Hand-over note, after the visit to the mountain huts' supply cooperative.

They carry food, gas bottles and tools up to huts without a road. They want an unmanned cargo helicopter that flies set routes by itself and senses the ground and obstacles. With their partner valleys they would take 60 a year.

What they need:
- It lifts 50 kg on their sling, which ends in a ring for an 8 mm pin, and drops it on command. Other kit hangs from four M8 screws on a 300 x 200 mm pattern.
- On the ground, a box 500 mm long, 300 wide and 400 high must fit under the belly.
- It flies for an hour with the full load and can hover at 35 °C. It works in rain.
- Take-off mass is 165 kg at most.
- The huts' landing decks are 5 m square, with railings. Everything that turns must stay inside.
- With the main blades off, it goes into a van bay 3.8 m long and 1.3 m high.
- If the main drive fails in flight, it must still come down under control.
- Before loading, one person must be able to make it safe from a single place on its flank.

Money: we should build one for about 30,000 euros, and tooling for the whole aircraft may cost 40,000 euros at most.

Our side: we are a machining and sheet-metal shop. We can't lay up laminates, and a handful of fitters does all the assembly, so it should go together from pieces that locate each other.

---

**What the brief asks of the machine**

I budget 80 kg for the empty aircraft. With 14 kg of energy store and 50 kg of load that makes 144 kg, or 1,413 N of lift. The limit of 165 kg is 1,619 N. For landing I take 2.5 g on four feet: 165 x 9.81 x 2.5 / 4 = 1.0 kN each.

**Decisions**

1. **Petrol, not batteries.** An hour of hover takes about 21 kWh. At 0.2 kWh/kg that is 105 kg of cells, and the brief leaves 115 kg for everything except the load. I buy a water-cooled two-stroke opposed twin of 500 cm³ and 30 kW. Two tanks hold about 18 L.

2. **A rotor of 3.2 m.** In air of 1.15 kg/m³, with 60% of the power doing useful work, it needs 20.6 kW at 144 kg and 25 kW at 165 kg. A rotor of 2.6 m would need 31 kW at 165 kg, more than the engine has. One of 4 m would fill the deck. At 1,000 rpm the tips run at 168 m/s.

3. **An electric tail rotor.** A shaft from the gearbox would need two metres of shafting with bearings, an angle drive and a pitch mechanism. A fixed-pitch propeller of 720 mm on its own motor needs only cables, and its speed sets the yaw. The rotor's peak torque asks for 280 N m / 2.225 m = 126 N. That takes about 2.4 kW, or 4.6 N m at 5,000 rpm; the motor gives 5 N m continuously and 7 at its peak. Whether the rest is enough to steer in wind has to be worked out. The propeller stands 2,225 mm behind the mast, which leaves 265 mm between the two discs.

4. **Two reduction stages.** The crank turns at 6,480 rpm, so I need 6.48 to 1. A single belt stage with a small pulley of 22 teeth would need a large one of 143, or 364 mm across, and the frames stand 228 mm apart. So a 50 mm toothed belt runs on 40 and 64 teeth, and a helical pair of 20 and 81 does the rest. A centrifugal clutch lets the engine start unloaded.

5. **A freewheel in the large pulley.** Two sprag bearings let the rotor overrun a stopped engine or a broken belt. They see 44 x 1.6 = 70 N m and are rated for 170 together. The two-stroke's pulses use up much of that margin: their peak must be measured and put to the bearings' maker.

6. **Two blades on one rocking spindle.** Three blades would each need their own flap hinge. Here the blades' pulls, 24.5 kN at a tenth over speed, meet in one steel spindle and stay out of the hub. The M12 blade bolt has 24,500 / (2 x 113) = 108 MPa of shear, and the five M5 cuff bolts 125 MPa. An M10 bolt crosses hub and mast. If the hub's clamp held nothing, 280 N m would shear it with 143 MPa. The M12 bolt at each spindle end takes the whole pull in tension, 24,500 / 84.3 = 291 MPa. Its preload, and the fatigue life of bolts, grips, cuffs and spars, have to be worked out.

7. **Metal blades.** We can't laminate, and a solid aluminium section would balance too far aft. An extruded 6061 nose spar carries the pull. Behind it, 0.3 mm skins on foam keep the tail light, so that the blade balances near its pitch axis at a quarter of the chord.

8. **Three servos under the swashplate.** I estimate 300 to 600 N in a link. On a 25 mm horn, 12 N m gives 480 N continuously and 20 N m gives 800 N for peaks. If measured loads stay above 480 N, the servos must be larger.

9. **Two flat side frames.** A welded tube frame would have to be machined after welding to hold the gearbox true. Two 3 mm plates of 7075 are cut with their screw holes, and the gear case is dowelled between them. Engine, tanks, trays and radiators bridge the same gap.

10. **A boom with struts.** The boom is 6061 tube, 45 x 1.2. Standing alone behind its rear clamp, it would swing about 80 mm under 126 N. Two struts from the rear legs hold it, cut from the landing gear's own 28 x 2 tube. I estimate 1.1 kN in a strut, which buckles at about 5.6 kN. A stainless tube of 16 x 1.2 would weigh the same and buckle at 1.8 kN, but it would bend at an estimated 25 to 36 Hz, near twice the rotor's speed (33 Hz). The wider tube bends at 44 to 63 Hz, and under load still at 39.

11. **Tall landing gear.** Bent hoops of 28 x 2 tube hold the belly high enough for the box. The skids tie the front and rear feet together. 1.0 kN at a foot, 206 mm outside its saddle's seat, bends the tube with 210 MPa; 6061-T6 yields from 240. Landing on one skid first is harder: that is still to be calculated, and may need a thicker tube.

12. **Keeping heat away.** The radiators' fans pass 0.26 m³/s. Shedding 14 kW warms that air by 47 K, to 82 °C on a hot day, so the coolant runs hotter still, under a 1.1 bar cap. A baffle turns the hot air out at the chin. The exhausts hang outside on the right. Loaders could burn themselves there, so one slotted aluminium guard covers both from the side, from above and from below. It stands on the hangers' posts, 12 mm off the chambers, and the outlets end in its windows. Its slots are 6 mm wide: they let air through and keep fingers off the chambers. The outlets can still burn a hand: their rims stand 1 to 2 mm out of windows 40 mm wide, and their bends lie about 25 mm inside the guard's open ends. Each needs a warning sign, which the model doesn't show. How hot the guard itself gets, and the shell behind it, is to be measured. Where a header crosses the shell, an aluminium tube on the frame shields the opening. I estimate 92 °C at the rim; that is too near ASA's softening point, so the right shell is polycarbonate and the left stays ASA. The radiators' hot air also passes the left shell's chin and the front radar: if they get too warm, they need polycarbonate and a duct.

**How each family is made at 60 a year**

- Shells and boom fairing: 1.8 mm sheet formed over raised tools, then routed. Injection moulds for a body 1.4 m long would break the tooling limit. Forming asks for draft and rounded recesses.
- Frames, trays, hangers, exhaust guard and fin: cut by laser, with few bends.
- Gear case, cover, hub, grips and clamps: milled or turned from stock, since patterns and dies would not pay.
- Gears: 16MnCr5, hobbed, case-hardened and ground. Mast and spindle: 42CrMo4, hardened, tempered and ground.
- Spacers and links: turned from bar.
- Exhaust: 304 tube and pressed chamber halves, welded. The silencers' turned caps are screwed into aluminium sleeves.
- Tanks: rotomoulded HDPE. The rear one has a tunnel for the boom.
- Bought: engine, clutch, starter, generator, bearings, belt, servos, tail motor, propeller, radiators, two radars, flight computer and cargo release.

**Supply, cables and hoses**

A 3 kW generator feeds a 48 V bus with two 7 Ah batteries. If it fails, they carry about 55 A for a quarter of an hour. One converter supplies 24 V for the servos and 12 V for engine and avionics. The loom runs along the outside of the left frame, away from belt and headers, and the tail motor's leads run inside the boom, with the aerial's lead above it. A flank panel holds a key switch, a stop switch that cuts batteries, ignition and fuel, and an arming plug that isolates tail motor and starter.

**Order of assembly and service**

1. Weld and heat-treat the landing gear, then screw the right frame to it.
2. Add the engine with its rails, and bolt on the header shields.
3. Press wheel and foot bearing on the mast, and lower them into the gear case at 90 °C, so that no force passes through the balls. Finish the gearbox and screw it in.
4. Fit belt and tensioner, bulkheads, tanks, trays, baffle, radars and radiators.
5. Close with the left frame, then add boom, struts and head.
6. Fit shells, exhausts with their guard, blades and propeller. Balance, and run tied down.

The belt comes off through an 8 mm gap between small pulley and gear case, so the gearbox stays shut.

**Check against the brief**

- 50 kg on the sling: the lift is there on paper in air of 1.15 kg/m³; flight to be tested. The release has an 8 mm bolt; its drop on command, under load, is to be tested.
- M8 pattern, 300 x 200: met, with the cargo plate off.
- Box under the belly: met. At 400 mm height there are about 609 mm between front and rear legs and 346 between left and right. The lowest part above, the drain hose with its ties, hangs about 470 mm up.
- One hour: to be tested. About 13.5 kg of fuel at 12 kg/h gives 1.1 hours.
- Hover at 35 °C, and rain: to be tested. The mast seal's lip faces outward against water. At 2,000 m (0.90 kg/m³) the rotor needs 23.3 kW and the engine gives 23.5, too little with the tail. How high are the huts, and may the load shrink there?
- 165 kg: met by the budget at 144 kg; to be weighed. The brake and the second converter with its battery must fit into the 21 kg left.
- 5 m deck: missed so far, though the size fits, with 4.19 m over both discs. The discs reach 1.6 m ahead of the mast and 2.585 m behind, so the mast must land 0.49 m forward of the deck's middle; the 0.4 m then left at each end needs a landing aid tested to that. Which one holds it in a mountain wind has to be worked out.
- Van: met, 3.37 m long with the propeller in any position, and under 1.2 m high.
- Descent without drive: provided for by freewheel and batteries; to be tested.
- Safe from one place: missed as long as the rotor coasts, for it has no brake; once it stands still, the panel is enough. While it turns, nobody should reach for the panel, so the engine is stopped by radio, and on the ground the tail motor too. It needs a rotor brake after the freewheel, set by radio, locked out in flight, and staying on or off as it was when the current is cut. Its torque, its heat and its place have to be worked out.
- Flying set routes, sensing ground and obstacles: to be tested.
- 30,000 and 40,000 euros: not costed; offers for parts and tools must settle it. Formed shells, stock-cut parts and bought units serve both.
- Pieces that locate each other: shown only in part. Dowels, keys and fitted seats locate the parts of gearbox and rotor; trays and shells rely on their screw holes. The first build must show what a handful of fitters can manage.

Weak spots that I accept, except where I name a change:
- The slim grips take only a small thrust bearing, to be changed about every 150 hours.
- The struts' own bending frequency may reach 63 Hz, near four times the rotor's speed, where the rotor shakes less. The run tied down must show how far they swing.
- The exhaust guard hangs on two screws at one height, and may rock near the rotor's own speed (17 Hz). The run tied down must show that too; if it rocks, it needs a third post off that line.
- The clutch's maker must confirm that it bears the belt's pull above its flange.
- A 1.4 kg steel bar in the nose is dead weight that balances the tail.
- Yaw control hangs on the 48 V bus. So do servos and flight computer; they need a second converter with its own battery, off that bus but behind a third pole of the same stop switch. That is missed so far: how the two supplies share the boards, and where the new leads run, has to be worked out.

**A rotor that coasts, servos on one converter**

Brake, second converter and landing aid are not in the model that follows, and they hold up its release.

design.py (build123d, millimetres) builds the pieces and their assembly, and ends with product, the parts list, where each made piece names the folder of its shop programs. Its other words: bodies: what moves as one, the first standing still; joins: how the copies of a body hold; joints: a tree, each at 0 in the pose drawn; stops: copies that meet at the end of a range; loops: pins that close a linkage; couples: gears, screws, belts and cables; cables: drawn only; order: each copy with the way it comes from, and how far; show: about six seconds of the product at work; carries: the load of its use; yearly: how many are made in a year; spec: the ratings, loads, sizes and flows of such a product; drives: what moves each axis; tools: tool points with their payload; balances: it walks, flies, swims or balances. Part 1 of 5:

FILE: design.py
import functools
import math
from bisect import bisect
from itertools import accumulate

from build123d import *


SKIN = 1.8
SKIRT = 14  # the forming tools run on past the centre plane
SEAM_X = -598
BODY = dict(
    crown=[(-640, 903), (-598, 908), (-500, 919), (-478, 929), (-455, 960), (-432, 970), (-210, 981), (-184, 990), (-144, 1028), (-118, 1038), (-50, 1043), (30, 1046), (120, 1035), (226, 1008), (350, 969), (440, 941), (560, 888), (720, 806), (780, 768)],
    deck=[(-640, 898), (-598, 903), (-490, 916), (-350, 948), (-200, 968), (-50, 979), (60, 980), (226, 967), (350, 948), (440, 931), (560, 882), (720, 801), (780, 763)],
    ridge=[(-640, 38), (-598, 42), (-490, 62), (-350, 72), (-130, 82), (60, 86), (250, 84), (440, 88), (560, 96), (820, 90)],
    shoulder=[(-640, 878), (-598, 882), (-490, 890), (-350, 910), (-100, 934), (60, 936), (226, 926), (350, 914), (440, 908), (560, 872), (720, 796), (780, 759)],
    beam=[(-640, 108), (-598, 117), (-490, 143), (-350, 170), (-200, 187), (0, 195), (200, 191), (350, 181), (550, 160), (700, 140), (820, 122)],
    bilge=[(-640, 92), (-598, 101), (-490, 130), (-350, 150), (-200, 162), (0, 168), (200, 166), (350, 160), (550, 148), (700, 134), (820, 119)],
    belly=[(-640, 652), (-598, 636), (-585, 626), (-505, 536), (-485, 524), (-370, 507), (-257, 497), (-80, 491), (136, 497), (263, 514), (427, 535), (530, 544), (552, 553), (652, 655), (676, 667), (820, 675)],
    round=[(-640, 75), (-598, 70), (-490, 34), (-200, 44), (100, 48), (350, 36), (550, 22), (820, 16)],
)
NOSE = dict(end=772, rake=0.36, edge=12)
TAIL = dict(
    crown=[(-1990, 826), (-1850, 833), (-1540, 842), (-1170, 862), (-1140, 862), (-1078, 838), (-1060, 835), (-1030, 837), (-980, 870), (-955, 876), (-770, 891), (-598, 908), (-560, 912)],
    deck=[(-1990, 824), (-1850, 831), (-1540, 840), (-1170, 859), (-1140, 859), (-1078, 836), (-1060, 833), (-1030, 835), (-980, 867), (-955, 873), (-770, 887), (-598, 903), (-560, 907)],
    ridge=[(-1990, 9), (-1540, 11), (-1170, 16), (-1060, 26), (-955, 24), (-770, 32), (-598, 42), (-560, 44)],
    shoulder=[(-1990, 819), (-1850, 825), (-1540, 833), (-1170, 848), (-1140, 848), (-1078, 833), (-1060, 831), (-1030, 832), (-980, 854), (-955, 859), (-770, 871), (-598, 882), (-560, 885)],
    beam=[(-1990, 36), (-1540, 42), (-1170, 53), (-968, 66), (-770, 89), (-598, 117), (-560, 124)],
    bilge=[(-1990, 35), (-1540, 40), (-1170, 49), (-968, 59), (-770, 78), (-598, 101), (-560, 107)],
    belly=[(-1990, 736), (-1700, 733), (-1430, 731), (-1170, 728), (-968, 715), (-795, 691), (-675, 660), (-598, 636), (-560, 622)],
    round=[(-1990, 28), (-1540, 30), (-1170, 38), (-968, 46), (-770, 60), (-598, 70), (-560, 72)],
)


def guide(line, x):
    """A guide line's size at x, on a curve that passes through its points and never overshoots."""
    rates = [(b[1] - a[1]) / (b[0] - a[0]) for a, b in zip(line, line[1:])]
    slopes = [rates[0], *(2 * p * q / (p + q) if p * q > 0 else 0 for p, q in zip(rates, rates[1:])), rates[-1]]
    k = min(max(bisect([p[0] for p in line], x) - 1, 0), len(line) - 2)
    (x0, a), (x1, b) = line[k : k + 2]
    h, t = x1 - x0, (x - x0) / (x1 - x0)
    return (1 + 2 * t) * (1 - t) ** 2 * a + t * (1 - t) ** 2 * h * slopes[k] + t * t * (3 - 2 * t) * b + t * t * (t - 1) * h * slopes[k + 1]


def station(lines, x, skirt, draft=0.03):
    """Points of the right half's section at x, from the crown round to the belly: a polygon with blended corners."""
    crown, deck, ridge, shoulder, beam, bilge, belly, r = (guide(line, x) for line in lines.values())
    flank = 0.16 * (beam - ridge) + 0.1 * (crown - deck)
    waist = belly + 0.55 * (shoulder - belly)
    corners = [Vector(x, -y, z) for y, z in ((-skirt, crown + skirt * draft), (ridge - 0.05 * (crown - deck), crown - ridge * draft), (ridge + flank, deck - flank * 0.1), (beam, shoulder), (beam, waist), (bilge, belly + bilge * draft), (-skirt, belly - skirt * draft))]
    legs = list(zip(corners, corners[1:]))
    share = [(0, 1 - 0.18), (0.45, 0.55), (0.14, 0.18), (0.72, 0.76), (0.6, 1 - r / (waist - belly) * 0.55 - 0.1), (r / (bilge + skirt), 1)]
    share[4] = (0.55 * share[4][1], share[4][1])
    ends = [(a + (b - a) * s, a + (b - a) * t) for (a, b), (s, t) in zip(legs, share)]
    points = [ends[0][0] + (ends[0][1] - ends[0][0]) * t for t in (0, 0.35, 0.65, 0.87)]
    for k, count in enumerate((5, 5, 9, 5, 8)):
        a, c, b = ends[k][1], corners[k + 1], ends[k + 1][0]
        points += [a * (1 - t) ** 2 + c * (2 * t * (1 - t)) + b * t * t for t in ((i + 0.5) / count for i in range(count))]
        if k == 3:
            points += [b + (ends[4][1] - b) * t for t in (0.3, 0.75)]
    return points + [ends[5][0] + (ends[5][1] - ends[5][0]) * t for t in (0.1, 0.3, 0.6, 1)]


def hull(lines, inset, start, end, rake, edge, step=12):
    """The right half of a lofted body, inset from its skin. It is cut square at start; at end it closes in a face that leans by rake, with a round edge."""
    way, last = math.copysign(1, end - start), end - math.copysign(edge, end - start)
    level = (guide(lines["crown"], end) + guide(lines["belly"], end)) / 2
    xs = [start + (last - start) * k / 1000 for k in range(1001)]
    run = [0, *accumulate(math.hypot(b - a, max(abs(guide(lines[n], b) - guide(lines[n], a)) for n in ("crown", "belly"))) for a, b in zip(xs, xs[1:]))]
    count = round(run[-1] / step)
    spans = [(min(bisect(run, s := run[-1] * i / count) - 1, 999), s) for i in range(count + 1)]
    places = [xs[k] + (xs[k + 1] - xs[k]) * (s - run[k]) / (run[k + 1] - run[k]) for k, s in spans]
    lean = lambda x, points: [p + Vector(way * rake * (p.Z - level) * max(1 - abs(last - x) / 110, 0) ** 2, 0, 0) for p in points]
    rows = []
    for x in places:
        here, aft, fore = (station(lines, x + d, SKIRT) for d in (0, -2, 2))
        ways = [(b - a).normalized() for a, b in zip(here, here[1:])]
        normals = [(ways[max(j - 1, 0)] + ways[min(j, len(ways) - 1)]).cross(fore[j] - aft[j]).normalized() for j in range(len(here))]
        points = [p - (Vector(0, n.Y, n.Z) if x in (places[0], places[-1]) else n) * inset for p, n in zip(here, normals)]
        rows.append(lean(x, points))
    wide, high = -min(p.Y for p in points) + SKIRT, (points[0].Z - points[-1].Z) / 2
    for angle in (40, 80):
        ahead, less = (edge - inset) * math.sin(math.radians(angle)), (edge - inset) * (1 - math.cos(math.radians(angle)))
        rows.append(lean(last, [Vector(last + way * ahead, SKIRT + (p.Y - SKIRT) * (1 - less / wide), level + (p.Z - level) * (1 - less / high)) for p in points]))
    return Solid.make_loft([Wire([Edge.make_spline(row, parameters=list(range(len(row)))), Edge.make_line(row[-1], row[0])]) for row in rows])


def seam_spot(line, x):
    """The point of the body's crown or belly line that belongs to station x, and the outward normal there."""
    level, last = sum(guide(BODY[n], NOSE["end"]) for n in ("crown", "belly")) / 2, NOSE["end"] - NOSE["edge"]
    aft, here, fore = (Vector(u + NOSE["rake"] * (z - level) * max(1 - abs(last - u) / 110, 0) ** 2, 0, z) for u in (x - 5, x, x + 5) for z in [guide(BODY[line], u)])
    return here, (fore - aft).cross(Vector(0, 1 if line == "crown" else -1, 0)).normalized()


def spot(lines, x, z):
    """The point of the right skin at x and z, and the outward normal there."""
    here, aft, fore = (station(lines, x + d, SKIRT) for d in (0, -2, 2))
    j = next(j for j in range(4, len(here)) if here[j].Z < z)
    t = (z - here[j - 1].Z) / (here[j].Z - here[j - 1].Z)
    on = lambda points: points[j - 1] + (points[j] - points[j - 1]) * t
    return on(here), (here[j] - here[j - 1]).cross(on(fore) - on(aft)).normalized()


# Recesses in each flank: corners of the floor as (x, z, depth)
RECESSES = [
    [(420, 750, 22), (560, 642, -2), (404, 640, 22), (545, 796, 0)],  # front scoop
    [(161, 652, 20), (215, 566, 0), (148, 574, 20), (232, 690, 0)],  # middle scoop
    [(-36, 890, 17), (20, 890, 17), (66, 990, -12), (-88, 990, 0)],  # step in the shoulder
]
RECESS_R, MOUTH_R = 4, 5


def recess(corners, grow):
    a, b, c = (spot(BODY, x, min(z, 972))[0] + Vector(0, depth - RECESS_R + max(z - 972, 0), max(z - 972, 0)) for x, z, depth in corners[:3])
    normal = (b - a).cross(c - a).normalized()
    normal = normal if normal.Y < 0 else -normal
    floor = [Vector(x, a.Y - (normal.X * (x - a.X) + normal.Z * (z - a.Z)) / normal.Y, z) for x, z, _ in corners]
    middle = sum(floor, Vector()) / len(floor)
    floor.sort(key=lambda p: math.atan2(p.Z - middle.Z, p.X - middle.X))
    mouth = [middle + (p - middle) * 1.7 + normal * 55 for p in floor]
    sides = [[floor[k - 1], floor[k], mouth[k], mouth[k - 1]] for k in range(len(floor))]
    return Solid(Shell([Face(Wire.make_polygon(ring)) for ring in (floor, mouth, *sides)])).fix().offset_3d(None, RECESS_R + grow)


@functools.cache
def body_form(inset):
    """The right half of the body as one solid, inset from its outer skin."""
    with BuildPart() as part:
        add(hull(BODY, inset, SEAM_X - 20 - 3 * inset, **NOSE))
        for corners in RECESSES:
            add(recess(corners, inset), mode=Mode.SUBTRACT)
        fillet([e for mouth in part.faces().sort_by(SortBy.AREA)[-1].inner_wires() for e in mouth.edges()], MOUTH_R - inset)
    return part.part.solid()


FAIRING_END = dict(end=-1962, rake=0.3, edge=14)
END_FIN = [(-1815, 815), (-1966, 937), (-2053, 937), (-2046, 843), (-1940, 815)]  # outline of the end fin's flat side
END_FIN_HALF, END_FIN_R = 12, 4


@functools.cache
def fairing_form(inset):
    """The right half of the boom fairing with its end fin, as one solid."""
    middle = sum((Vector(x, 0, z) for x, z in END_FIN), Vector()) / len(END_FIN)
    flat, foot = ([middle + (Vector(x, 0, z) - middle) * size + Vector(0, y, 0) for x, z in END_FIN] for size, y in ((0.95, END_FIN_R - END_FIN_HALF), (1.04, 6)))
    sides = [[flat[k - 1], flat[k], foot[k], foot[k - 1]] for k in range(len(flat))]
    with BuildPart() as part:
        add(hull(TAIL, inset, SEAM_X + 20 + 3 * inset, **FAIRING_END))
        add(Solid(Shell([Face(Wire.make_polygon(ring)) for ring in (flat, foot, *sides)])).fix().offset_3d(None, END_FIN_R - inset))
    return part.part.solid()


def outline(points, r=0):
    """A face with the given corners, each rounded by its own third number or by r."""
    corners, edges, ends = [Vector(p[0], p[1]) for p in points], [], []
    for k, c in enumerate(corners):
        radius = points[k][2] if len(points[k]) > 2 else r
        a, b = (corners[k - 1] - c).normalized(), (corners[(k + 1) % len(corners)] - c).normalized()
        half = math.acos(max(-1, min(1, a.dot(b)))) / 2
        back = radius / math.tan(half)
        ends.append((c + a * back, c + b * back))
        if radius:
            edges.append(Edge.make_three_point_arc(ends[-1][0], c + (a + b).normalized() * (radius / math.sin(half) - radius), ends[-1][1]))
    edges += [Edge.make_line(ends[k - 1][1], ends[k][0]) for k in range(len(ends)) if (ends[k - 1][1] - ends[k][0]).length > 1e-6]
    face = Face(Wire(edges))
    return face if face.normal_at().Z > 0 else -face


# Openings through the flanks as (x, z) corners with a radius, and through top and belly as (x0, x1, half width, radius)
FRONT_SLOT = [(410, 761), (437, 761), (419, 630), (392, 630)]
REAR_GILL = [(-364, 740), (-330, 740), (-408, 574), (-438, 574)]
FRONT_ARCH = [(288, 480), (288, 582), (336, 582), (366, 480)]
FLANK_OPENINGS = [
    ([(152, 657), (177, 657), (168, 580), (144, 580)], 8),
    ([(-452, 740), (-412, 740), (-466, 634), (-493, 634)], 11),
    ([(-296, 470), (-290, 577), (-230, 577), (-238, 470)], 22),
]
PANEL_HOLE = [(-200, 780), (-90, 780), (-90, 820), (-200, 820)]
LEFT_OPENINGS = [(FRONT_SLOT, 9), (REAR_GILL, 11), (FRONT_ARCH, 15), (PANEL_HOLE, 12)]
RIGHT_OPENINGS = [  # the same three, widened for the headers and the silencer bracket
    ([(410, 761), (437, 761), (434, 734, 7), (455, 722, 22), (455, 668, 22), (423, 652, 7), (419, 630), (392, 630), (395, 660, 7), (388, 708, 30), (407, 734, 7)], 9),
    ([(-364, 740), (-318, 740), (-344, 675, 7), (-324, 645, 22), (-342, 604, 22), (-394, 602, 7), (-408, 574), (-438, 574)], 11),
    ([(288, 480), (293, 730), (315, 730), (313, 584), (338, 582, 15), (366, 480)], 7),
]
FLANK_DEPTH = 118  # the openings end this far from the centre plane
TOP_OPENINGS = [(-92, 92, 70, 60), (458, 728, 112, 14)]  # mast, radiators
BELLY_OPENINGS = [(-330, 480, 128, 25), (538, 722, 110, 14), (-588, -482, 60, 10)]  # engine bay, chin radar and the radiators' air, rear radar
TANK_X, FILLER_Y, FILLER_HOLE = (285, -350), 45, 70  # the tanks are filled through the top of the left shell
SHELL_SCREWS = [(-482, 837), (325, 842), (-90, 625), (690, 725)]  # rear, front, low behind the lower chamber, nose
SEAMS, SEAM_Y = [("crown", -518), ("crown", 200), ("crown", 738), ("belly", -410), ("belly", 508)], 12  # a bar under the seam ties the halves together at each
FAIRING_SCREWS = [(-612, 888), (-612, 680)]
SKIN_HOLE = 6.5
BOOM_D, BOOM_Z = 45, 776
STRUT_X, STRUT_Z = -1530, 740
ACCESS_HOLE = (STRUT_X, 765, 40)
STRUT_SLOT = ([(STRUT_X - 16, 27), (STRUT_X - 16, -27), (STRUT_X + 25, -36), (-1420, -36), (-1420, 36), (STRUT_X + 25, 36)], 8)
END_HOLES = [(BOOM_Z, BOOM_D + 4), (BOOM_Z + 33, 6)]  # boom, aerial lead
PARTING, BOND_LINE = 0.1, 0.15  # half the gap between the shells; the glue between the fairing's halves


def hatch(x0, x1, half, r):
    return outline([(x0, -half), (x1, -half), (x1, half), (x0, half)], r)


def flank(face, y0, y1):
    """A prism along y on a face that is drawn in (x, z)."""
    return Solid.extrude(Plane.XZ.offset(-y0) * face, (0, y1 - y0, 0))


def upright(face, z0, z1):
    return Solid.extrude(Pos(0, 0, z0) * face, (0, 0, z1 - z0))


def rod(a, b, d):
    a, b = Vector(a), Vector(b)
    return Solid.make_cylinder(d / 2, (b - a).length, Plane(a, z_dir=b - a))


@functools.cache
def formed_shell():
    with BuildPart() as part:
        add(body_form(0))
        add(Solid.make_box(1500, 300, 700, Plane((SEAM_X + 0.6, -300 - PARTING, 400))), mode=Mode.INTERSECT)
        add(body_form(SKIN), mode=Mode.SUBTRACT)
    return part.part


def shell_half(openings):
    with BuildPart() as part:
        add(formed_shell())
        add([flank(outline(*o), -260, -FLANK_DEPTH) for o in FLANK_OPENINGS + openings], mode=Mode.SUBTRACT)
        add([upright(hatch(*o), 770, 1100) for o in TOP_OPENINGS] + [upright(hatch(*o), 450, 700) for o in BELLY_OPENINGS], mode=Mode.SUBTRACT)
        add([rod((x, -260, z), (x, -100, z), SKIN_HOLE) for x, z in SHELL_SCREWS], mode=Mode.SUBTRACT)
        add([rod(p + (0, -SEAM_Y, 0) + n * 6, p + (0, -SEAM_Y, 0) - n * 6, SKIN_HOLE) for p, n in (seam_spot(*s) for s in SEAMS)], mode=Mode.SUBTRACT)
    return part.part


def make_right_shell():
    return shell_half(RIGHT_OPENINGS)


def make_left_shell():
    with BuildPart() as part:
        add(shell_half(LEFT_OPENINGS))
        mirror(about=Plane.XZ, mode=Mode.REPLACE)
        add([rod((x, FILLER_Y, 930), (x, FILLER_Y, 1100), FILLER_HOLE) for x in TANK_X], mode=Mode.SUBTRACT)
    return part.part


def fairing_spots():
    """Where the right fairing's screws sit, and the way that each points across the boom."""
    return [(p, Vector(0, n.Y, n.Z).normalized()) for p, n in (spot(TAIL, *s) for s in FAIRING_SCREWS)]


@functools.cache
def formed_fairing():
    with BuildPart() as part:
        add(fairing_form(0))
        add(Solid.make_box(1600, 300, 700, Plane((SEAM_X - 0.6 - 1600, -300 - BOND_LINE / 2, 400))), mode=Mode.INTERSECT)
        add(fairing_form(SKIN), mode=Mode.SUBTRACT)
    return part.part


@functools.cache
def make_right_fairing():
    x, z, d = ACCESS_HOLE
    with BuildPart() as part:
        add(formed_fairing())
        add(rod((x, -80, z), (x, -10, z), d), mode=Mode.SUBTRACT)
        add(upright(outline(*STRUT_SLOT), 700, 770), mode=Mode.SUBTRACT)
        add([rod((-2000, 0, z), (-1930, 0, z), d) for z, d in END_HOLES], mode=Mode.SUBTRACT)
        add([rod(p + n * 8, p - n * 8, SKIN_HOLE) for p, n in fairing_spots()], mode=Mode.SUBTRACT)
    return part.part


def make_left_fairing():
    with BuildPart() as part:
        add(make_right_fairing())
        mirror(about=Plane.XZ, mode=Mode.REPLACE)
    return part.part


# ---- Features that many pieces share
PITCH = {3: 0.5, 4: 0.7, 5: 0.8, 6: 1, 8: 1.25, 10: 1.5, 12: 1.75}
CLEAR = {3: 3.4, 4: 4.5, 5: 5.5, 6: 6.6, 8: 9, 12: 13}
X, Y, Z = Vector(1, 0, 0), Vector(0, 1, 0), Vector(0, 0, 1)
BOTH = (-1, 1)


def polar(r, angle, z=0):
    return Vector(r * math.cos(math.radians(angle)), r * math.sin(math.radians(angle)), z)


def at(point, up=Z, across=None):
    """A place whose z axis points along up."""
    return Location(Plane(Vector(point), x_dir=across, z_dir=up))


def block(x0, x1, y0, y1, z0, z1, r=0):
    return upright(outline([(x0, y0), (x1, y0), (x1, y1), (x0, y1)], r), z0, z1)


def disc(d, centre=(0, 0)):
    return Face(Wire.make_circle(d / 2, Plane(Vector(centre))))


def drilled(points, way, d, depth):
    add([rod(Vector(p), Vector(p) + Vector(way) * depth, d) for p in points], mode=Mode.SUBTRACT)


def tapped(points, way, m, depth):
    """Blind threads, each with its tap drill two pitches deeper."""
    core, deep = round(m - PITCH[m] + 0.01, 1), depth + 2 * PITCH[m]
    hole = Solid.revolve(Plane.XZ * Face(Wire.make_polygon([(0, 0), (m / 2, 0), (m / 2, depth), (core / 2, depth), (core / 2, deep), (0, deep + 0.18 * core)])), 360, Axis.Z)
    add([at(p, way) * hole for p in points], mode=Mode.SUBTRACT)


def stepped(start, steps, side, edge=0.5):
    """(radius, length) points along steps of (diameter, end), or (diameter, end, end diameter) for a cone. Corners that stand out are chamfered; side is 1 outside and -1 in a bore."""
    points, far = [], 0 if side > 0 else 1e3
    for k, (d, end, *cone) in enumerate(steps):
        before, after = steps[k - 1][-1 if len(steps[k - 1]) > 2 else 0] if k else far, steps[k + 1][0] if k + 1 < len(steps) else far
        a, b = (min(edge, side * (d - other) / 6) if side * (d - other) > 0 and d and not cone else 0 for other in (before, after))
        points += [(d / 2 - side * a, start)] * bool(a) + [(d / 2, start + a), ((cone or [d])[0] / 2, end - b)] + [(d / 2 - side * b, end)] * bool(b)
        start = end
    return [p for k, p in enumerate(points) if not k or p != points[k - 1]]


def turned(start, outside, inside=None, axis=Z, edge=0.5):
    """A body of revolution from its stepped outside and its stepped bore."""
    ring = stepped(start, outside, 1, edge) + stepped(start, inside or [(0, outside[-1][1])], -1, edge)[::-1]
    side = X if axis != X else Y
    return Solid.revolve(Face(Wire.make_polygon([side * r + axis * t for r, t in ring])), 360, Axis((0, 0, 0), axis))


def revolved(*profile, **more):
    with BuildPart() as part:
        add(turned(*profile, **more))
    return part.part


def ring(bore, d, width, edge=0.3):
    return revolved(0, [(d, width)], [(bore, width)], edge=edge)


def sector(r0, r1, a0, a1, r):
    """A window between two radii and two angles, with round corners."""
    face = (disc(2 * r1) - disc(2 * r0)) & Face(Wire.make_polygon([(0, 0), polar(2 * r1, a0), polar(2 * r1, (a0 + a1) / 2), polar(2 * r1, a1)]))
    return face.face().fillet_2d(r, face.vertices())


def slot(a, b, width):
    a, b = Vector(a), Vector(b)
    way = (b - a).normalized() * width / 2
    side = Z.cross(way)
    return outline([tuple(p)[:2] for p in (a - way - side, b + way - side, b + way + side, a - way + side)], width / 2)


def pierced(face, holes=(), windows=()):
    """A flat pattern less its holes (x, y, d) and windows."""
    with BuildSketch() as sketch:
        add(face)
        add([disc(d, (x, y)) for x, y, d in holes] + list(windows), mode=Mode.SUBTRACT)
    return sketch.sketch.face()


def plate(face, t):
    with BuildPart() as part:
        extrude(face, t, dir=Z)
    return part.part


def centre_line(corners, r):
    """Straights through the corners, joined by bends of radius r."""
    corners, edges = [Vector(c) for c in corners], []
    last = corners[0]
    for before, c, after in zip(corners, corners[1:], corners[2:]):
        a, b = (before - c).normalized(), (after - c).normalized()
        half = math.acos(a.dot(b)) / 2
        edges += [Edge.make_line(last, c + a * (r / math.tan(half))), Edge.make_three_point_arc(c + a * (r / math.tan(half)), c + (a + b).normalized() * (r / math.sin(half) - r), last := c + b * (r / math.tan(half)))]
    return Wire(edges + [Edge.make_line(last, corners[-1])])


def bent_tube(d, wall, r, corners):
    with BuildPart() as part:
        with BuildSketch(Plane(Vector(corners[0]), z_dir=Vector(corners[1]) - Vector(corners[0]))):
            Circle(d / 2)
            Circle(d / 2 - wall, mode=Mode.SUBTRACT)
        sweep(path=centre_line(corners, r))
    return part.part


def tube(d, wall, length):
    return plate(pierced(disc(d), [(0, 0, d - 2 * wall)]), length)


def post(d, length, m, depth=None):
    """A round spacer, tapped at both ends or right through."""
    with BuildPart() as part:
        add(turned(0, [(d, length)]))
        if depth:
            tapped([(0, 0, 0)], Z, m, depth)
            tapped([(0, 0, length)], -Z, m, depth)
        else:
            drilled([(0, 0, 0)], Z, m, length)
    return part.part


# ---- Standard parts
HEAD = {3: (5.5, 5.7, 2.5), 4: (7, 7.6, 3), 5: (8.5, 9.5, 4), 6: (10, 10.5, 5), 8: (13, 14, 6), 10: (16, 17.5, 8), 12: (18, 21, 10)}  # cap head, button head, key
NUT = {4: (7, 3.2, 5), 5: (8, 4.7, 6.2), 6: (10, 5.2, 7), 8: (13, 6.8, 9.2), 10: (16, 8.4, 11.4), 12: (18, 10.8, 14.4)}  # flats, height, height with an insert


def hexagon(flats):
    return Face(Wire.make_polygon([polar(flats / math.sqrt(3), 60 * k) for k in range(6)]))


def cap_screw(m, length):
    with BuildPart() as part:
        add(turned(-length, [(0.8 * m, 0.1 * m - length, m), (m, 0), (HEAD[m][0], 0.9 * m), (HEAD[m][0], m, HEAD[m][0] - 0.2 * m)], edge=0))
        add(upright(hexagon(HEAD[m][2]), 0.45 * m, m), mode=Mode.SUBTRACT)
    return part.part


def button_screw(m, length):
    d = HEAD[m][1]
    with BuildPart() as part:
        add(turned(-length, [(0.8 * m, 0.1 * m - length, m), (m, 0), (d, 0.08 * m), (d, 0.22 * m, 0.9 * d), (0.9 * d, 0.42 * m, 0.7 * d), (0.7 * d, 0.55 * m, 0.48 * d)], edge=0))
        add(upright(hexagon(0.6 * m), 0.2 * m, m), mode=Mode.SUBTRACT)
    return part.part


def lock_nut(m):
    flats, height, top = NUT[m]
    with BuildPart() as part:
        extrude(hexagon(flats), height)
        add(turned(height, [(0.94 * flats, top, 0.8 * flats)]))
        drilled([(0, 0, 0)], Z, m, 2 * m)
    return part.part


def hex_nut(m):
    return plate(pierced(hexagon(NUT[m][0]), [(0, 0, m)]), NUT[m][1])


def hex_bolt(m, length):
    with BuildPart() as part:
        extrude(hexagon(NUT[m][0]), 0.625 * m)
        add(turned(-length, [(0.9 * m, 0.05 * m - length, m), (m, 0)], edge=0))
    return part.part


def dowel(d, length):
    return revolved(0, [(d, length)], edge=0.1 * d)


def inner_ring(bore, d, width):
    return ring(bore, bore + 0.32 * (d - bore), width)


def outer_ring(bore, d, width):
    """The outer ring of a rolling bearing, with its balls and shields."""
    split, land = (bore + share * (d - bore) for share in (0.325, 0.76))
    return revolved(0, [(d, width)], [(land, 0.3), (split, width - 0.3), (land, width)], edge=0.3)


def key_face(width, length, x=0):
    return slot((x, width / 2), (x, length - width / 2), width)


def sunk_key(width, height, length):
    """DIN 6885 A, standing along z with its seat on y = 0."""
    with BuildPart() as part:
        add(flank(key_face(width, length), 0, height))
    return part.part


def thread(m, a, b, male=False, pitch=None):
    return {"male": male, "d": m, "pitch": pitch or PITCH[m], "from": list(Vector(a)), "to": list(Vector(b))}


def threads(m, points, way, depth):
    return [thread(m, p, Vector(p) + way * depth) for p in points]


# ---- Gearbox. Heights count from the underside of its case
GEAR_Z, FRAME_Y, FRAME_T = 790, 114, 3
MODULE, PINION_TEETH, WHEEL_TEETH, LAY_X, BACKLASH = 2.5, 20, 81, -130, 0.15
HELIX = math.degrees(math.acos(MODULE * (PINION_TEETH + WHEEL_TEETH) / (2 * -LAY_X)))
WHEEL_FACE, PINION_FACE = (28, 53), (26, 55)
CASE_OUTLINE = [(114, 45), (62, 114), (-62, 114), (-114, 54, 20), (-174, 24)]
CASE_TOP, COVER_Z, COVER_TOP, PAD_TOP, FLANGE_TOP = 57.5, 58, 64, 70, 78
GASKET_T = 0.6  # the cover squeezes it to 0.5
COVER_SCREWS = [(x, s * y) for x, y in ((108, 42), (55, 105), (-55, 105), (-114, 41), (-166, 15)) for s in BOTH]
CASE_DOWELS = [(85, 76), (-88, -75)]
CASE_SIDE_SCREWS = [(x, z) for x in (-50, 50) for z in (11, 33)]
CASE_SIDE_DOWELS, DOWEL_HOLE = [(x, 22) for x in (-50, 50)], 5.03  # they take the rotor's torque into the side frames
TOWER_SCREWS = [tuple(polar(49, 30 + 60 * k))[:2] for k in range(6)]
DRAIN, BREATHER, PICKUP = (50, -80), (24, 89), (73, -73)
SUMP, SUMP_Z, SUMP_POCKETS = (43, 106), (5, 22), ((-160, -100), (-94, -20), (-14, 40), (46, 96), (120, 160))
SUMP_CHANNEL = 18  # through the outer ends of the ribs, it leads the oil of all pockets to the drain
MAST_TOP, TRACK = 325, 24.96
MAST_SHOULDER, MAST_FILLET = 182, 3  # where the swash track begins
HUB_Z = 1135
MAST_BOLT_Z, MAST_BOLT_HOLE = -35, 10.03  # under the blade axis; reamed
MAST = (5, [(35, 22), (38, 56), (42, 139), (35, 171), (32.6, 174), (35, MAST_SHOULDER), (TRACK, MAST_TOP)], [(22, 160), (22, 164, 0), (0, MAST_TOP)])
MAST_KEY, LAY_KEY, KEYWAY = (10, 8, 28), (8, 5, 28), 22.3
LAY_KEY_AT = (0, 9.4, -48)
LAYSHAFT = (-49, [(25, 22), (33, 26), (MODULE * (PINION_TEETH / math.cos(math.radians(HELIX)) + 2), 55), (33, 59), (25, 74)])
WHEEL = (22, [(56, 28), (MODULE * (WHEEL_TEETH / math.cos(math.radians(HELIX)) + 2), 53), (56, 56)], [(37.97, 56)])
TOWER = (66, [(79.97, PAD_TOP), (116, FLANGE_TOP), (80, 179), (80, 190, 58)], [(72, 173), (57, 183), (40, 190)])
TOWER_SLEEVE = (66, [(71.8, 139)], [(66, 139)])
# Belt HTD 776-8M-50. A roller on the back of its slack span turns it by 64 degrees, so that the eccentric takes up 6 of its length
BELT_PITCH, SMALL_TEETH, LARGE_TEETH, BELT_SPAN, BELT_BACK = 8, 40, 64, 169.2, 2.4
ENGINE_X = LAY_X + BELT_SPAN
PULLEY_Z, PULLEY_WIDTH, BELT_WIDTH, BELT_Z = -60, 52, 50, -58.5  # the belt is changed through the gap of 8 between small pulley and case
GROOVE_DEPTH, GROOVE_R, GROOVE_FLANK, GROOVE_TIP = 3.6, 2.65, 6, 0.9  # the H8M groove of ISO 13050
SMALL_D, LARGE_D = (round(teeth * BELT_PITCH / math.pi - 1.37, 2) for teeth in (SMALL_TEETH, LARGE_TEETH))
FOOT_SEAT, LAY_SEAT = 71.98, 51.98  # N7, for the 6207 and the 6205
ROLLER, ROLLER_D, ROLLER_PIN = Vector(-27, 70), 75, 20
ECCENTRIC = Vector(-3, 0)  # from the tensioner's screw to its roller, at mid setting
TENSIONER = ROLLER - ECCENTRIC
DRUM_SCREWS = [polar(28, 60 * k) for k in range(6)]
RIM_SCREWS = [polar(73.5, 180 / LARGE_TEETH + 45 * k) for k in range(8)]
SPRAG, SPRAG_LANDS = (25, 52, 15), (34, 41)  # CSK 25 PP: bore, outside and width; where the faces of its two rings end
SPRAG_SEAT, SPRAG_HUB, SPRAG_Z = 51.97, 71, (10.5, 40.5)
SPRAG_KEY, SPRAG_KEY_AT, SPRAG_KEYWAY = (6, 4, 30), 24, 28.1  # the outer rings' key: its width, height and length, its seat and the floor of its way in the hub
SPRAG_SCREWS, SPRAG_PLATE_T, SPRAG_PLATE_BORE = [polar(31, 45 + 90 * k) for k in range(4)], 2, 45
LAY_SLEEVE, LAY_WASHER = (25, 30, 26.5), (9, 32, 6)  # the end screw draws washer, sprags and sleeve against the lower bearing, and the seal runs on the sleeve


def case_outline():
    return outline(CASE_OUTLINE + [(p[0], -p[1], *p[2:]) for p in CASE_OUTLINE[::-1]], 8)


def gear_room():
    return (disc(218) + disc(62, (LAY_X, 0))).face()


def seat(centre, d, mouth, floor):
    """A bearing seat with its lead-in."""
    way = math.copysign(1, floor - mouth)
    add(at((*centre, mouth), Z * way) * turned(0, [(d + 1.2, 0.6, d), (d, abs(floor - mouth))], edge=0), mode=Mode.SUBTRACT)


def make_gear_case():
    with BuildPart() as part:
        extrude(case_outline(), CASE_TOP)
        add(upright(gear_room(), 22, CASE_TOP), mode=Mode.SUBTRACT)
        add([upright(sector(*SUMP, a0, a1, 10), *SUMP_Z) for a0, a1 in SUMP_POCKETS], mode=Mode.SUBTRACT)
        add([upright(sector(SUMP[1] - SUMP_CHANNEL, SUMP[1], a0 - 15, a1 + 15, 8), *SUMP_Z) for (_, a0), (a1, _) in zip(SUMP_POCKETS, SUMP_POCKETS[1:])], mode=Mode.SUBTRACT)
        seat((0, 0), FOOT_SEAT, 22, 5)
        drilled([(0, 0, 5)], -Z, 62, 1.5)
        seat((LAY_X, 0), LAY_SEAT, 22, 7)
        drilled([(LAY_X, 0, 0)], Z, 40, 7)
        tapped([(*p, CASE_TOP) for p in COVER_SCREWS], -Z, 5, 12)
        drilled([(*p, CASE_TOP) for p in CASE_DOWELS], -Z, 5, 8)
        drilled([(*p, CASE_TOP) for p in CASE_DOWELS], -Z, 4.8, 9)
        tapped([TENSIONER], Z, 8, 15)
        drilled([DRAIN], Z, 8, 5)
        for side in BOTH:
            tapped([(x, side * FRAME_Y, z) for x, z in CASE_SIDE_SCREWS], -Y * side, 6, 11)
            for d, depth in ((5, 11.5), (4.8, 12)):
                drilled([(x, side * FRAME_Y, z) for x, z in CASE_SIDE_DOWELS], -Y * side, d, depth)
    return part.part


def gasket_pattern():
    return pierced(case_outline(), [(*p, CLEAR[5]) for p in COVER_SCREWS + CASE_DOWELS], [gear_room()])


def make_gasket():
    return plate(gasket_pattern(), GASKET_T)


def make_gear_cover():
    with BuildPart() as part:
        add(upright(case_outline(), COVER_Z, COVER_TOP))
        add([upright(disc(116), COVER_TOP, PAD_TOP), upright(disc(62, (LAY_X, 0)), COVER_TOP, 79)])
        seat((0, 0), 80, PAD_TOP, TOWER[0])
        drilled([(0, 0, COVER_Z)], Z, 62, 12)
        seat((LAY_X, 0), LAY_SEAT, COVER_Z, 74)
        drilled([(LAY_X, 0, 74)], Z, 42, 1.5)
        for points, d in ((COVER_SCREWS, CLEAR[5]), (CASE_DOWELS, DOWEL_HOLE), (TOWER_SCREWS, 6), ([BREATHER, PICKUP], 8)):
            drilled([(*p, COVER_Z) for p in points], Z, d, 12)
    return part.part


def make_tower():
    with BuildPart() as part:
        add(turned(*TOWER))
        drilled([(*p, PAD_TOP) for p in TOWER_SCREWS], Z, CLEAR[6], FLANGE_TOP - PAD_TOP)
    return part.part


def make_tower_sleeve():
    return revolved(*TOWER_SLEEVE)


def make_mast():
    with BuildPart() as part:
        add(turned(*MAST))
        fillet(part.edges().filter_by(GeomType.CIRCLE).filter_by_position(Axis.Z, MAST_SHOULDER, MAST_SHOULDER).sort_by(SortBy.RADIUS)[0], MAST_FILLET)
        add(Pos(0, 14, 25) * sunk_key(*MAST_KEY), mode=Mode.SUBTRACT)
        drilled([(0, -20, HUB_Z - GEAR_Z + MAST_BOLT_Z)], Y, MAST_BOLT_HOLE, 40)
    return part.part


def tooth_gaps(teeth, face, hand):
    """The gaps of a helical gear. One is centred on +x at the foot of the face."""
    lean = math.radians(HELIX)
    pitch, pressure = MODULE * teeth / math.cos(lean) / 2, math.atan(math.tan(math.radians(20)) / math.cos(lean))
    base, root, tip = pitch * math.cos(pressure), pitch - 1.25 * MODULE, pitch + MODULE + 0.3
    involute = lambda a: math.tan(a) - a
    half = lambda r: math.degrees(math.pi / (2 * teeth) + BACKLASH / (2 * pitch) - involute(pressure) + involute(math.acos(min(base / r, 1))))
    radii = [root + (tip - root) * k / 7 for k in range(8)]
    left, right = ([polar(r, side * half(r)) for r in radii] for side in BOTH)
    gap = Face(Wire([Edge.make_spline(left), Edge.make_line(left[-1], right[-1]), Edge.make_spline(right), Edge.make_line(right[0], left[0])]))
    rate = hand * math.degrees(math.tan(lean) / pitch)
    cut = Solid.make_loft([(Pos(0, 0, face[0] + h) * Rot(0, 0, rate * h) * gap).outer_wire() for h in (-0.5, (face[1] - face[0]) / 2, face[1] - face[0] + 0.5)])
    return [Rot(0, 0, 360 * k / teeth) * cut for k in range(teeth)]


def wheel_blank():
    with BuildPart() as part:
        add(turned(*WHEEL))
        for z0, z1 in ((WHEEL_FACE[0], 37.5), (43.5, WHEEL_FACE[1])):
            add(upright(pierced(disc(188), [(0, 0, 56)]), z0, z1), mode=Mode.SUBTRACT)
        drilled([polar(62, 60 * k, 37.5) for k in range(6)], Z, 42, 6)
    return part.part


def make_wheel():
    with BuildPart() as part:
        add(wheel_blank())
        add(block(0, KEYWAY, -MAST_KEY[0] / 2, MAST_KEY[0] / 2, WHEEL[0], 56), mode=Mode.SUBTRACT)
        add(tooth_gaps(WHEEL_TEETH, WHEEL_FACE, 1), mode=Mode.SUBTRACT)
    return part.part


def layshaft_blank():
    with BuildPart() as part:
        add(turned(*LAYSHAFT))
        add(Pos(LAY_KEY_AT) * sunk_key(*LAY_KEY), mode=Mode.SUBTRACT)
        tapped([(0, 0, LAYSHAFT[0])], Z, 8, 19)
    return part.part


def make_layshaft():
    with BuildPart() as part:
        add(layshaft_blank())
        add(tooth_gaps(PINION_TEETH, PINION_FACE, -1), mode=Mode.SUBTRACT)
    return part.part


def make_sprag():
    (bore, d, width), (inner, outer) = SPRAG, SPRAG_LANDS
    with BuildPart() as part:
        add(turned(0, [(d, width)], [(outer, 0.3), (bore, width - 0.3), (outer, width)], edge=0.3))
        add(turned(0, [(inner, width)], [(bore, width)], edge=0.3))
        add(block(-LAY_KEY[0] / 2, LAY_KEY[0] / 2, 0, LAY_KEY_AT[1] + LAY_KEY[1] + 0.1, 0, width), mode=Mode.SUBTRACT)
        add(block(SPRAG_KEY_AT, SPRAG_KEYWAY, -SPRAG_KEY[0] / 2, SPRAG_KEY[0] / 2, 0, width), mode=Mode.SUBTRACT)
    return part.part


def lay_washer_pattern():
    return pierced(disc(LAY_WASHER[1]), [(0, 0, LAY_WASHER[0])])


def make_lay_washer():
    return plate(lay_washer_pattern(), LAY_WASHER[2])


def groove_arcs(d):
    """One side of the groove that lies on +x: the centres of its root and tip arcs, and its points from the root to the rim."""
    root, along_, across = Vector(d / 2 - GROOVE_DEPTH + GROOVE_R, 0), polar(1, GROOVE_FLANK), polar(1, GROOVE_FLANK + 90)
    foot = root + across * (GROOVE_R + GROOVE_TIP)
    tip = foot + along_ * (math.sqrt((d / 2 - GROOVE_TIP) ** 2 - foot.dot(across) ** 2) - foot.dot(along_))
    return root, tip, [root - X * GROOVE_R, root + across * GROOVE_R, tip - across * GROOVE_TIP, tip + tip.normalized() * GROOVE_TIP]


def toothed_rim(d, teeth):
    _, tip, (bottom, low, high, rim) = groove_arcs(d)
    crest, other = tip + ((high + rim) / 2 - tip).normalized() * GROOVE_TIP, lambda p: Vector(p.X, -p.Y)
    edges = [Edge.make_three_point_arc(other(low), bottom, low), Edge.make_three_point_arc(rim, polar(d / 2, 180 / teeth), other(rim).rotate(Axis.Z, 360 / teeth))]
    for side in (Vector, other):
        edges += [Edge.make_line(side(low), side(high)), Edge.make_three_point_arc(side(high), side(crest), side(rim))]
    return Face(Wire([edge.rotate(Axis.Z, 360 * k / teeth) for k in range(teeth) for edge in edges]))


def large_pulley_blank():
    (low, high), web = SPRAG_Z, (24, 30)
    with BuildPart() as part:
        add(turned(0, [(LARGE_D, PULLEY_WIDTH)], edge=0))
        drilled([(0, 0, 0)], Z, 146, low)
        drilled([(0, 0, high)], Z, 140, PULLEY_WIDTH - high)
        for d, z0, z1 in ((146, low, web[0]), (140, web[1], high)):
            add(upright(pierced(disc(d), [(0, 0, SPRAG_HUB)]), z0, z1), mode=Mode.SUBTRACT)
        seat((0, 0), SPRAG_SEAT, low, high)
        drilled([polar(51.5, 60 * k, web[0]) for k in range(6)], Z, 28, web[1] - web[0])
        for z, way in ((low, Z), (high, -Z)):
            tapped([p + Z * z for p in SPRAG_SCREWS], way, 4, 9)
        tapped([p + Z * PULLEY_WIDTH for p in RIM_SCREWS], -Z, 3, 7.5)
    return part.part


def make_large_pulley():
    with BuildPart() as part:
        add(large_pulley_blank())
        extrude(toothed_rim(LARGE_D, LARGE_TEETH), PULLEY_WIDTH, dir=Z, mode=Mode.INTERSECT)
        add(block(0, SPRAG_KEYWAY, -SPRAG_KEY[0] / 2, SPRAG_KEY[0] / 2, *SPRAG_Z), mode=Mode.SUBTRACT)
    return part.part


def sprag_plate_pattern():
    """One on each face of the hub shuts in the sprags and their key."""
    return pierced(disc(SPRAG_HUB), [(0, 0, SPRAG_PLATE_BORE)] + [(p.X, p.Y, CLEAR[4]) for p in SPRAG_SCREWS])


def make_sprag_plate():
    return plate(sprag_plate_pattern(), SPRAG_PLATE_T)


def small_pulley_blank():
    with BuildPart() as part:
        add(turned(0, [(SMALL_D, PULLEY_WIDTH)], edge=0))
        drilled([(0, 0, PULLEY_WIDTH)], -Z, 80, PULLEY_WIDTH - 8)
        seat((0, 0), 40, 0, 8)
        drilled(DRUM_SCREWS, Z, CLEAR[6], 8)
    return part.part


def make_small_pulley():
    with BuildPart() as part:
        add(small_pulley_blank())
        extrude(toothed_rim(SMALL_D, SMALL_TEETH), PULLEY_WIDTH, dir=Z, mode=Mode.INTERSECT)
    return part.part


def belt_flange_pattern():
    """Guides the belt from above; the clutch drum does so from below."""
    return pierced(disc(168), [(0, 0, 138)] + [(p.X, p.Y, CLEAR[3]) for p in RIM_SCREWS])


def make_belt_flange():
    return plate(belt_flange_pattern(), 1.5)


def make_belt():
    """Its teeth are left off."""
    def loop(more):
        wheels = [(Vector(), LARGE_D / 2 + more), (X * BELT_SPAN, SMALL_D / 2 + more), (ROLLER - X * LAY_X, more - BELT_BACK - ROLLER_D / 2 - 0.02)]
        spans = list(zip(wheels, wheels[1:] + wheels[:1]))
        angles = [math.degrees(math.atan2((b - a).Y, (b - a).X) - math.acos((p - q) / (b - a).length)) for (a, p), (b, q) in spans]
        edges = [Edge.make_line(a + polar(p, angle), b + polar(q, angle)) for ((a, p), (b, q)), angle in zip(spans, angles)]
        for k, (centre, r) in enumerate(wheels):
            wrap = (angles[k] - angles[k - 1]) % math.copysign(360, r)
            edges.append(Edge.make_three_point_arc(*(centre + polar(r, angles[k - 1] + wrap * t) for t in (0, 0.5, 1))))
        return Wire(edges)

    return plate(Face(loop(BELT_BACK), [loop(0.02)]), BELT_WIDTH)


def make_tensioner_hub():
    foot = BELT_Z - 0.1
    with BuildPart() as part:
        add(Pos(ECCENTRIC) * turned(foot, [(ROLLER_PIN, BELT_Z + BELT_WIDTH + 0.1), (28, 0)]))
        add(Pos(ECCENTRIC) * upright(hexagon(24), foot - 4, foot))
        drilled([(0, 0, 0)], -Z, 8.4, 4 - foot)
    return part.part

def make_mast_nut():
    with BuildPart() as part:
        add(turned(0, [(44, 1, 52), (52, 8)], [(35, 8)]))
        add([Rot(0, 0, 90 * k) * block(24, 27, -2.5, 2.5, 0, 8) for k in range(4)], mode=Mode.SUBTRACT)
    return part.part


def plug(length, head, height):
    """An M8 fitting with a hexagon of 13, whose thread points to -z."""
    with BuildPart() as part:
        extrude(hexagon(13), 5)
        add(turned(-length, [(8, 5), (head, height)]))
    return part.part


# ---- Engine, in its own frame under the crank: an opposed water-cooled two-stroke twin
CRANK_FOOT, CRANK_TOP, CYLINDER_Z = 566, 683, 630
ENGINE_FEET = [(x, y) for x in (-85, 85) for y in (-90, 90)]
FOOT_Z, MOUNT_HEIGHT = 560, 20
ENGINE_POST = (24, MOUNT_HEIGHT, 8)
CLUTCH_KEY, CLUTCH_KEY_AT, ROTOR_KEY, ROTOR_KEY_AT = (8, 7, 22), (0, 8.5, 690), (5, 5, 14), (0, 9, 541)
CRANK_END, TAPER = 538, (22, 20)  # the generator's seat, 1:5: its small end and its length
RING_MODULE, RING_TEETH, STARTER_TEETH, RING_Z = 1.5, 88, 11, (546, 556)  # 12 N m at the starter are 96 at the crank
STARTER = polar(RING_MODULE * (RING_TEETH + STARTER_TEETH) / 2, -71)
STARTER_Y, STARTER_TOP, CRANKCASE_Y = -86, 672, 60
STARTER_SCREWS = [Vector(STARTER.X + s * 33, -CRANKCASE_Y, z) for s in BOTH for z in (582, 642)]
STATOR_ARM, STATOR_LEAD = 62, 86  # the stator's terminal stands out past the ring gear, at this angle and radius
PORT_Y, PORT_Z, PORT_SCREW, PORT_GASKET = -80, 655, 25, 1
HEADER_X, HEADER_RUN = (423, -360), 191  # where each header turns outward, and how far from its port
PORTS = [(HEADER_X[0] - HEADER_RUN - ENGINE_X, 1), (HEADER_X[1] + HEADER_RUN - ENGINE_X, -1)]
STATOR_SCREWS = [polar(24, 45 + 90 * k, CRANK_FOOT) for k in range(4)]
THROTTLE = Vector(-18, 90, 605)
INTAKE = Vector(THROTTLE.X + 22 - ENGINE_X, THROTTLE.Y, THROTTLE.Z)
INTAKE_SCREWS = [INTAKE + Z * (27 * s) for s in BOTH]
FUEL_TAIL = INTAKE + (8, 4, 41)
COOLANT_PORTS = [Vector(205, 28, 662), Vector(205, 42, 614)]
COOLANT_BORE, COOLANT_HOSE = 19, 26  # radiator hose 19 x 26


def make_engine():
    with BuildPart() as part:
        add(block(-72, 72, -CRANKCASE_Y, CRANKCASE_Y, CRANK_FOOT, CRANK_TOP, 34))
        add(block(STARTER.X - 40, STARTER.X + 40, -CRANKCASE_Y, -40, 574, 650))  # the starter's pad
        add([block(x - 14, x + 14, -104, 104, FOOT_Z, FOOT_Z + 8, 13) for x in (-85, 85)] + [block(s * 60, s * 95, -34, 34, FOOT_Z + 7, 600) for s in BOTH])
        for x, side in PORTS:
            add(at((0, 0, CYLINDER_Z), X * side) * turned(60, [(104, 76), (94, 100), (100, 106), (94, 130), (100, 136), (94, 172), (104, 196), (104, 205, 88), (21, 216), (14, 226), (20, 246)], edge=1.5))
            add([rod((side * 196, p.Y, CYLINDER_Z + p.X), (side * 208, p.Y, CYLINDER_Z + p.X), 11) for p in (polar(41, 60 * k + 15) for k in range(6)) if p.Y < 20 or abs(p.X) < 20])
            add([rod((x - side * 62, PORT_Y, PORT_Z), (x - side * 8, PORT_Y, PORT_Z), 38), rod((x - side * 44, PORT_Y, PORT_Z), (x - side * 44, -20, CYLINDER_Z), 34)])
            add(Solid.extrude(Plane.YZ.offset(x) * slot((PORT_Y, PORT_Z - 14), (PORT_Y, PORT_Z + 14), 40), X * (-14 * side)))
            add(block(x - side * PORT_GASKET, x, PORT_Y - 21, PORT_Y + 21, PORT_Z - 35, PORT_Z + 35), mode=Mode.SUBTRACT)
            drilled([(x, PORT_Y, PORT_Z)], -X * side, 25, 45)
            drilled([(x, PORT_Y, PORT_Z + s * PORT_SCREW) for s in BOTH], -X * side, 6, 14)
        add(block(INTAKE.X, INTAKE.X + 48, 40, 109, INTAKE.Z - 34, INTAKE.Z + 34, 8))
        add([rod(p - X * 12, p + X * 22, COOLANT_BORE) for p in COOLANT_PORTS] + [block(-66, -20, -96, -58, 585, 625, 5)])  # hose tails, ignition unit
        add([rod(FUEL_TAIL + (22, 0, -10), FUEL_TAIL + (22, 0, 14), 14), rod(FUEL_TAIL, FUEL_TAIL + X * 22, 6)])  # injector
        drilled([INTAKE], X, 30, 30)
        drilled(INTAKE_SCREWS, X, 5, 12)
        drilled([(0, 0, CRANK_FOOT)], Z, 30, CRANK_TOP - CRANK_FOOT)
        drilled([(0, 0, CRANK_FOOT + 30)], Z, 80, 60)
        drilled([(x, y, FOOT_Z) for x, y in ENGINE_FEET], Z, CLEAR[8], 10)
        drilled(STATOR_SCREWS, Z, 5, 12)
        drilled(STARTER_SCREWS, Y, 6, 14)
    return part.part


def make_crankshaft():
    with BuildPart() as part:
        add(turned(CRANK_END, [(TAPER[0], CRANK_END + TAPER[1], TAPER[0] + TAPER[1] / 5), (29.94, CRANK_FOOT + 30.1), (78, CRANK_FOOT + 89.9), (29.94, CRANK_TOP + 3), (25, 727)]))
        drilled([(0, 0, 727)], -Z, 8, 18)
        drilled([(0, 0, CRANK_END)], Z, 8, 18)
        add([Pos(CLUTCH_KEY_AT) * sunk_key(*CLUTCH_KEY), Pos(ROTOR_KEY_AT) * sunk_key(*ROTOR_KEY)], mode=Mode.SUBTRACT)
    return part.part


def make_generator_stator():
    with BuildPart() as part:
        add(turned(544, [(104, 564), (64, CRANK_FOOT)], [(62, 558), (34, CRANK_FOOT)]))
        add(Rot(0, 0, STATOR_ARM) * (block(45, STATOR_LEAD, -7, 7, 560, 565) + Pos(STATOR_LEAD, 0) * turned(560, [(14, 576)])))
        drilled(STATOR_SCREWS, -Z, CLEAR[5], 8)
    return part.part


def make_generator_rotor():
    """The end screw draws it onto the taper. The flanks of the ring gear's teeth are straight."""
    foot, top, pitch = CRANK_END - 0.5, CRANK_END + TAPER[1] - 1, RING_MODULE * RING_TEETH / 2
    teeth = [polar(pitch + RING_MODULE * h, 360 / RING_TEETH * (k + t)) for k in range(RING_TEETH) for t, h in ((0, -1.25), (0.26, 1), (0.53, 1), (0.79, -1.25))]
    with BuildPart() as part:
        add([turned(foot, [(124, RING_Z[1])]), upright(Face(Wire.make_polygon(teeth)), *RING_Z)])
        drilled([(0, 0, 542.5)], Z, 106, 20)
        add(turned(540, [(36, top)]))
        add(turned(foot, [(TAPER[0] + (foot - CRANK_END) / 5, top, TAPER[0] + (top - CRANK_END) / 5)], edge=0), mode=Mode.SUBTRACT)
        drilled([polar(36, 60 * k, foot) for k in range(6)], Z, 22, 6)
        add(block(-ROTOR_KEY[0] / 2, ROTOR_KEY[0] / 2, 0, ROTOR_KEY_AT[1] + ROTOR_KEY[1] + 0.2, foot, top), mode=Mode.SUBTRACT)
    return part.part


def make_starter():
    with BuildPart() as part:
        add(Pos(STARTER.X, STARTER_Y) * turned(578, [(50, STARTER_TOP)], edge=2))
        add(block(STARTER.X - 40, STARTER.X + 40, -CRANKCASE_Y - 8, -CRANKCASE_Y, 574, 650))
        add(block(STARTER.X - 38, STARTER.X - 10, -113, -98, 589, 622, 2))  # relay
        add(Pos(STARTER) * turned(RING_Z[0] - 2, [(8, RING_Z[1] + 2), (RING_MODULE * (STARTER_TEETH + 2), 580)]))
        drilled(STARTER_SCREWS, -Y, CLEAR[6], 8)
    return part.part


def make_clutch_shoes():
    with BuildPart() as part:
        add(turned(CRANK_TOP + 3, [(56, 714), (32, 727.5)], [(25, 727.5)]))
        add([upright(sector(26, 58, 120 * k + 8, 120 * k + 112, 3), 690, 714) for k in range(3)])
        add(block(-CLUTCH_KEY[0] / 2, CLUTCH_KEY[0] / 2, 0, 15.8, CRANK_TOP, 713), mode=Mode.SUBTRACT)
    return part.part


def make_clutch_drum():
    with BuildPart() as part:
        add(turned(688, [(126, 730), (39.97, 735)], [(116, 716), (32, 727), (30, 735)]))
        drilled([p + Z * 730 for p in DRUM_SCREWS], -Z, 6, 13)
    return part.part


def make_engine_post():
    """The engine is bolted solid, so that the belt's pull cannot move it."""
    return post(*ENGINE_POST)


def make_throttle_body():
    """Its bore runs along x and its shaft along y, with the air filter behind."""
    with BuildPart() as part:
        add(turned(-104, [(46, -98), (43, -34), (46, -28), (35, 17)], axis=X, edge=0))
        add([Solid.extrude(Plane.YZ.offset(17) * slot((0, -16), (0, 16), 36), X * 5), rod(Y * 10, Y * 23, 16)])
        drilled([(-20, 0, 0)], X, 30, 42)
        drilled([Y * -17], Y, 8, 40)
        drilled([(17, 0, 27 * s) for s in BOTH], X, CLEAR[5], 5)
    return part.part


def make_throttle_shaft():
    reach = FRAME_Y + SERVO_FACE - EYE / 2 - THROTTLE.Y
    with BuildPart() as part:
        add([rod(Y * -16.9, Y * reach, 7.94), flank(slot((0, 0), (-HORN, 0), 14), reach - 6, reach)])
        add(Rot(0, 45, 0) * rod(X * -0.8, X * 0.8, 29.6))
        drilled([(-HORN, reach, 0)], -Y, 6, 6)
    return part.part


# ---- Rotor head, in the hub's frame: x along the blades, which lead with their -y edge and turn clockwise from above
ROTOR_R, AZIMUTH, BLADE_PITCH = 1600, 39, 5
HUB_END, HUB_HALF, HUB_FOOT = 48, 21, -52
TEETER_PIN, TEETER_HALF, TEETER_BUSH, CIRCLIP = 12, 23.5, 8, (11.5, 1)  # the pin is fast in the spindle, and turns in two bushes of the hub
TEETER_SEAT, PIN_SEAT, BUSH_SEAT = 11.98, 4.98, 13.98  # reamed, to grip m6 pins and wrapped bushes
PINCH, PINCH_HALF, HUB_SLIT = Vector(-25.5, 0, -44), 12, (4, 22)  # the screw that clamps the hub on the mast; the slit's width and depth
ARM_R, LINK, EYE = 45, 95, 14  # pitch horn, control link, width of a rod end's ball
BLADE_BOLT_X, LAG_STOP_X, LAG_STOP_D, FORK_X, FORK_GAP, LAG = 160, 129, 10, 115, 24, 10
ARM_SCREWS = [(106.5, z) for z in (-8, 8)]
ARM_KEY, ARM_KEY_AT = (6, 6, 25), at((86, -27, 0), X, -Z)  # the key carries the pitch link's moment, the screws only clamp
CUFF_BOLTS, CUFF_HOLE = [197 + 15 * k for k in range(5)], 5.03  # reamed
BLADE_ROOT, TIP_CAP, CHORD, BLADE_T, PITCH_AXIS = 185, 16, 130, 15, 0.25
